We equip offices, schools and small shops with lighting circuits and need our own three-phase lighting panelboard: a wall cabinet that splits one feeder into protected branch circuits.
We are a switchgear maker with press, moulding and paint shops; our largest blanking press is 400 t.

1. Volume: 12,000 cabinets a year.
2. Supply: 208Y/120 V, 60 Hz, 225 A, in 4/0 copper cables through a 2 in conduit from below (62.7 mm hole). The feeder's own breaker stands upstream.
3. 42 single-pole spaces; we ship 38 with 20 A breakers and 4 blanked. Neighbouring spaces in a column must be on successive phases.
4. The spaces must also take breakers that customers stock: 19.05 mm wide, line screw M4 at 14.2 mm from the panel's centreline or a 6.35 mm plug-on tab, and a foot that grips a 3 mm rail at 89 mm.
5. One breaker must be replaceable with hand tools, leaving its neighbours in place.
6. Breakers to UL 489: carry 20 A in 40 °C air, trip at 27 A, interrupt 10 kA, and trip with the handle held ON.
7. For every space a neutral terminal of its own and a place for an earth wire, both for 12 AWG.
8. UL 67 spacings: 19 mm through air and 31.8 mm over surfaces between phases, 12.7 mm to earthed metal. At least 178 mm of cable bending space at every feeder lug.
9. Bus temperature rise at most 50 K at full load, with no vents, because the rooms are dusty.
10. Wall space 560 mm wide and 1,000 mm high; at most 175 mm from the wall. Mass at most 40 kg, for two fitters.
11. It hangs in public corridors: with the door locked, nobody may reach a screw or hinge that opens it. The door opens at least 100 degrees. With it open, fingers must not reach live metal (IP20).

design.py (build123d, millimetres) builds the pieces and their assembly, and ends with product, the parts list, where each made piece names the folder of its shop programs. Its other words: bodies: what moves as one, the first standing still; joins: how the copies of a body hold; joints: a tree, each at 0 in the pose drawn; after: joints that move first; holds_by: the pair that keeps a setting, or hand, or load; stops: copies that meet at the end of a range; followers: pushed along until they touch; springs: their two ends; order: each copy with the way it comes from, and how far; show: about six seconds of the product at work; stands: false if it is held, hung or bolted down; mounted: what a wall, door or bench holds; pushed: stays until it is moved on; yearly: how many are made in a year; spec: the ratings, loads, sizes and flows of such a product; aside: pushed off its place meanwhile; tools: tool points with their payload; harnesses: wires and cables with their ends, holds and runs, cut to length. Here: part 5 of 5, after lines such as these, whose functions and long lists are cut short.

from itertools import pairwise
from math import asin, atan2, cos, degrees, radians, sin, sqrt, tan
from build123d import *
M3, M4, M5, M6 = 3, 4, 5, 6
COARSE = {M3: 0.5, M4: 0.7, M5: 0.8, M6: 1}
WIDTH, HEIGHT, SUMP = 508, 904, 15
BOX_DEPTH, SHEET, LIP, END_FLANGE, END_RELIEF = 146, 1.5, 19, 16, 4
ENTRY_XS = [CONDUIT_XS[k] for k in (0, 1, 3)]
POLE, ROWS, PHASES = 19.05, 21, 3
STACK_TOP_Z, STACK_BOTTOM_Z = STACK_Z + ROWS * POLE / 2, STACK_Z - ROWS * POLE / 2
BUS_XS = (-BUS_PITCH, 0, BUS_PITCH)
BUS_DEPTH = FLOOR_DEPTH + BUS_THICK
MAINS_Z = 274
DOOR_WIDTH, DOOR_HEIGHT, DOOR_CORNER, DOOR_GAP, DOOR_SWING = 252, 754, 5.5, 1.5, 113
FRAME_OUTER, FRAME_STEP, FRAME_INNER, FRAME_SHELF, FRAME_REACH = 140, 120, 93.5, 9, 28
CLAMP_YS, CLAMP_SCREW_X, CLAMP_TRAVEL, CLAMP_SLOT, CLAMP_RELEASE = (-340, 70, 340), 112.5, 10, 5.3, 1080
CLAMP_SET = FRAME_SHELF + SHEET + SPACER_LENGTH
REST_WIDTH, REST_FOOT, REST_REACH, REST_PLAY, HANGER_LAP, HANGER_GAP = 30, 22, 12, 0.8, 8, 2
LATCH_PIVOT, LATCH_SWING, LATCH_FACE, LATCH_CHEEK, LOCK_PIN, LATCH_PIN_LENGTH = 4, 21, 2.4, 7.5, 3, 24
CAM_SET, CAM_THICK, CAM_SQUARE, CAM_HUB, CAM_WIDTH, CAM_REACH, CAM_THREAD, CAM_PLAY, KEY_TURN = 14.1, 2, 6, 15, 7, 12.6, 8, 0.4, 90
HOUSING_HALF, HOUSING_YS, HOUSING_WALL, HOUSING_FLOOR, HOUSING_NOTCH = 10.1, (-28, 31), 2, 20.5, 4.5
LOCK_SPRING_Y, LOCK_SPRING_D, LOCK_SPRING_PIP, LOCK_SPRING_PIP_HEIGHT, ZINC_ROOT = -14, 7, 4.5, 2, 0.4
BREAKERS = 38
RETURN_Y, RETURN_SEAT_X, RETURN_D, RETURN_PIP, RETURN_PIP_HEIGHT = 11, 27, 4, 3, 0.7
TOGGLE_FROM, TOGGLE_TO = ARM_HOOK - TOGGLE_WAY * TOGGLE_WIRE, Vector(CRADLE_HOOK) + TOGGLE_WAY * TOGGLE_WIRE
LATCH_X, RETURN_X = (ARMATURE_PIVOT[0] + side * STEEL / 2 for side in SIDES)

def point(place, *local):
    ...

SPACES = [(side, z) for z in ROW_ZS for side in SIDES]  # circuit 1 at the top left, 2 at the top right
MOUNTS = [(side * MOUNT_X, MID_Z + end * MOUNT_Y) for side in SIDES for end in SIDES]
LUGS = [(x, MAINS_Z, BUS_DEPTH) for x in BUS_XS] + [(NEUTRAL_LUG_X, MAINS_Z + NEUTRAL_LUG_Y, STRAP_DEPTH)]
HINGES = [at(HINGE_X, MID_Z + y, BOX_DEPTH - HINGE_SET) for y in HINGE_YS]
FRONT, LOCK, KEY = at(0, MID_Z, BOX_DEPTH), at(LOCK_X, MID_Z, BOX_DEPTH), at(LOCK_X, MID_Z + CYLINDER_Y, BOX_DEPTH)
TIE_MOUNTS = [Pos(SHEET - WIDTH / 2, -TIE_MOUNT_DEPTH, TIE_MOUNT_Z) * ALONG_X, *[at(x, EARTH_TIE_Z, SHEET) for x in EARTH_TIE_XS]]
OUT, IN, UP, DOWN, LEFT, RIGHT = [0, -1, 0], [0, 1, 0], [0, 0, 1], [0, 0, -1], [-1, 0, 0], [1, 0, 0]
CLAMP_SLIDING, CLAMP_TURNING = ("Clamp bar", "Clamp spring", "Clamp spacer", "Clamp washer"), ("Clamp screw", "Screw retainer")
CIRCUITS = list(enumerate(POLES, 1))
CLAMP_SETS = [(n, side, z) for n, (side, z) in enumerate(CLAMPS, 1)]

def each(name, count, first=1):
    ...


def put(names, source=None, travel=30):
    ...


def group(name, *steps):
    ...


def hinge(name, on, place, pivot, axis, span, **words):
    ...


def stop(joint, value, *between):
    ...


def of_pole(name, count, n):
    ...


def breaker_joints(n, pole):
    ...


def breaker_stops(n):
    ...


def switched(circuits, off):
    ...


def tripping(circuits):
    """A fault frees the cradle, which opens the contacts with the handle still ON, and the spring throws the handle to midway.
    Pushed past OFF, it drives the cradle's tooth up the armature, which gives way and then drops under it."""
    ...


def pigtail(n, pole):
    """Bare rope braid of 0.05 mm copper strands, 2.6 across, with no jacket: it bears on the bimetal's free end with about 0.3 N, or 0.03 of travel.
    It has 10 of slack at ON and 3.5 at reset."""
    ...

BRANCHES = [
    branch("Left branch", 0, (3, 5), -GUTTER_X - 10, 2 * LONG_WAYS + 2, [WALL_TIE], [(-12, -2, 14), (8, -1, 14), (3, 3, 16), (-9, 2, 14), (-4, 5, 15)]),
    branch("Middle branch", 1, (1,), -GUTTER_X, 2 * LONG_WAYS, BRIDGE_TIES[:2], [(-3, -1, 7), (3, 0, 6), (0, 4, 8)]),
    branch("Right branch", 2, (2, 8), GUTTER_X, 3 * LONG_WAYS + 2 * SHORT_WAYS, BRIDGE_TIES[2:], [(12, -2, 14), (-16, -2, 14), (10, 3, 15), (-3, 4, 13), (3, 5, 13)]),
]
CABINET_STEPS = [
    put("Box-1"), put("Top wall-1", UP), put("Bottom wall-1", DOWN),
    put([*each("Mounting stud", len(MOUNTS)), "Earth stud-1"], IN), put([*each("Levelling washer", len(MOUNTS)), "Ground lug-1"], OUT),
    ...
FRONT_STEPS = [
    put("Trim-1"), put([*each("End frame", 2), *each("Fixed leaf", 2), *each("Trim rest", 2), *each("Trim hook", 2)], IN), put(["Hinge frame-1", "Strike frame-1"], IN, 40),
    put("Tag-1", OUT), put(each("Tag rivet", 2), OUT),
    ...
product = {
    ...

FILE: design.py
    # "weld" is a spot or projection weld, "solder" a resistance braze, and a rail clip's "clamp" its own spring
    "joins": [
        *[[name, "Box-1", "weld"] for name in ("Top wall-1", "Bottom wall-1", *each("Mounting stud", len(MOUNTS)))],
        ["Earth stud-1", "Box-1", "press"],
        *[[name, "Top wall-1", "snap"] for name in each("Bushing", len(ENTRY_XS))],
        *[[name, "Box-1", "glue"] for name in each("Tie mount", len(TIE_MOUNTS))],
        *[[*pair, "press"] for name in ("Lug stud", "Lug pin") for pair in zip(each(name, len(LUGS)), [*each("Bus bar", PHASES), "Neutral strap-1"])],
        *[[name, "Dead front-1", "snap"] for name in each("Filler", len(SPACES) - BREAKERS)],
        *[[name, "Trim-1", "weld"] for name in ("Hinge frame-1", "Strike frame-1", *each("End frame", 2), *each("Trim rest", 2), *each("Trim hook", 2), *each("Fixed leaf", 2))],
        *[["Door-1", name, "weld"] for name in (*each("Cranked leaf", 2), *each("Lock stud", 2))],
        *[[*pair, "press"] for pair in zip(each("Hinge pin", 2), each("Fixed leaf", 2))],
        *[[f"Screw retainer-{n}", f"Clamp screw-{n}", "clamp"] for n, _, _ in CLAMP_SETS],
        ["Directory pocket-1", "Door-1", "glue"], ["Directory card-1", "Directory pocket-1", "rests"],
        ["Latch pin-1", "Lock housing-1", "press"], ["Catch pin-1", "Latch-1", "press"], ["Lock cylinder-1", "Latch-1", "press"],
        *[[f"{a}-{n}", f"{b}-{n}", how] for n, _ in CIRCUITS
          for a, b, how in (("Fixed contact", "Line strap", "solder"), ("Moving contact", "Contact arm", "solder"), ("Bimetal", "Load strap", "solder"),
                            ("Reset pin", "Cradle", "press"))],
        *[[pivot, f"Breaker handle-{n}", "press"] for n, _ in CIRCUITS for pivot in of_pole("Arm pivot", 2, n)],
        *[[f"Rail clip-{n}", f"Bus base-{(n - 1) // (2 * PHASES) + 1}", "clamp"] for n, _ in CIRCUITS],
    ],

    "joints": [
        hinge("door", "frame", HINGES[0], (0, 0, 0), (0, 1, 0), [0, DOOR_SWING], after={"key": KEY_TURN, "latch": LATCH_SWING}, holds_by=["Catch pin-1", "Strike frame-1"]),
        hinge("latch", "door", LOCK, (0, 0, -LATCH_PIVOT), (1, 0, 0), [0, LATCH_SWING], after={"key": KEY_TURN}),
        hinge("key", "latch", KEY, (0, 0, 0), (0, 0, -1), [0, KEY_TURN], holds_by=["Lock plug-1", "Lock cylinder-1"]),
        *[joint for n, side, z in CLAMP_SETS for joint in (
            {"name": f"clamp {n}", "type": "slide", "on": "frame", "moves": f"clamp {n}", "at": [side * FRAME_INNER, CLAMP_SET - BOX_DEPTH, z], "axis": [-side, 0, 0],
             "range": [0, CLAMP_TRAVEL], "after": {f"clamp screw {n}": CLAMP_RELEASE}, "holds_by": [f"Clamp washer-{n}", "Hinge frame-1" if side > 0 else "Strike frame-1"]},
            {"name": f"clamp screw {n}", "type": "screw", "on": f"clamp {n}", "moves": f"clamp screw {n}", "at": [side * CLAMP_SCREW_X, CLAMP_SET - BOX_DEPTH, z], "axis": OUT,
             "pitch": COARSE[M5], "range": [0, CLAMP_RELEASE]})],
        *[joint for n, pole in CIRCUITS for joint in breaker_joints(n, pole)],
    ],
    "stops": [
        stop("door", 0, "Door-1", "Strike frame-1"), stop("door", DOOR_SWING, "Cranked leaf-1", "Trim-1"),
        stop("latch", 0, "Catch pin-1", "Lock housing-1"), stop("latch", LATCH_SWING, "Catch pin-1", "Lock housing-1"),
        *[stop(f"clamp screw {n}", CLAMP_RELEASE, f"Screw retainer-{n}", f"Clamp bar-{n}") for n, _, _ in CLAMP_SETS],
        *[one for n, _ in CIRCUITS for one in breaker_stops(n)],
    ],
    # Until its spring snaps it over, an arm is turned in the handle by the fixed contact, the cradle's boss or the reset pin
    "followers": [{"joint": f"arm {n}", "between": [f"{piece}-{n}" for piece in ("Contact arm", "Fixed contact", "Breaker case", "Reset pin")], "pushed": True} for n, _ in CIRCUITS],
    "springs": [
        {"copy": "Latch spring-1", "from": ["door", point(LOCK, 0, LOCK_SPRING_Y, -HOUSING_FLOOR)], "to": ["latch", point(LOCK, 0, LOCK_SPRING_Y, 0)]},
        *[{"copy": f"Toggle spring-{n}", "from": [f"arm {n}", point(pole, TOGGLE_FROM)], "to": [f"cradle {n}", point(pole, TOGGLE_TO)]} for n, pole in CIRCUITS],
        *[{"copy": f"Armature spring-{n}", "from": [f"armature {n}", point(pole, RETURN_X, RETURN_Y)], "to": ["frame", point(pole, RETURN_SEAT_X, RETURN_Y)]} for n, pole in CIRCUITS],
    ],
    # Supply: the building's 208Y/120 V feeder, 225 A, ends in the three main lugs, the neutral lug and the ground lug; its breaker stands upstream.
    # Earth: ground lug and ground bar are clamped to the bare galvanised box, and the rails on its four welded studs, under toothed lock washers.
    # More such washers bite through the paint of dead front and trim; the door, which carries nothing live, hangs on the trim by its steel pins.
    # Each 120 V, 20 A circuit runs bar, connector, line strap, contacts, arm, pigtail, bimetal, load strap, load lug.
    # Circuits 1, 2, 3, 5 and 8 are wired, each with a neutral of its own.
    "harnesses": [*BRANCHES, *[pigtail(n, pole) for n, pole in CIRCUITS]],
    "order": [
        group("cabinet", *CABINET_STEPS), group("front", *FRONT_STEPS),
        put("@front"),
        {"put": ["@cabinet"], "path": [[0, REST_REACH + REST_PLAY / 2, 0], [0, 0, HANGER_LAP + HANGER_GAP], [0, 60, 0]],
         "aside": {f"{piece}-{n}": [-side * CLAMP_TRAVEL, 0, 0] for n, side, _ in CLAMP_SETS for piece in CLAMP_SLIDING + CLAMP_TURNING}},
    ],
    "show": [
        {"move": {"key": KEY_TURN}, "seconds": 0.6},
        {"move": {"latch": LATCH_SWING}, "seconds": 0.5},
        {"move": {"door": DOOR_SWING}, "seconds": 1.8},
        {"move": {"latch": 0, **switched(range(1, BREAKERS + 1, 2), True)}, "seconds": 0.8},
        *tripping(range(2, BREAKERS + 1, 2)),
        {"move": switched(range(1, BREAKERS + 1), False), "seconds": 0.8},
    ],
    "stands": False,
    "mounted": ["Box-1"],
    "spec": {
        "size": [WIDTH, None, HEIGHT],
        "grams": 33200,
        "volts": 208, "amps": 225, "hz": 60, "ka": 10, "bil_kv": 4, "watts_lost": 90, "cooling": "AN", "ip": 20,
        "mates": [["Main lug-1", "lug M6"], ["Lug stud-1", "stud M6"], ["Ground lug-1", "lug M6"], ["Earth stud-1", "stud M6"]],
        "swap": {"pull": OUT, "grip": "Breaker case-1", "release": "Line screw-1", "live": False, "tools": True},
        # A peak of 17 kA pushes an outer bar against its kerbs with 1.1 N a mm; here all of it acts at the middle
        "loads": [{"on": "Bus bar-1", "newtons": 500, "way": LEFT, "at": [BUS_XS[0], -BUS_DEPTH, (MAINS_Z + STACK_TOP_Z) / 2]}],
    },
}
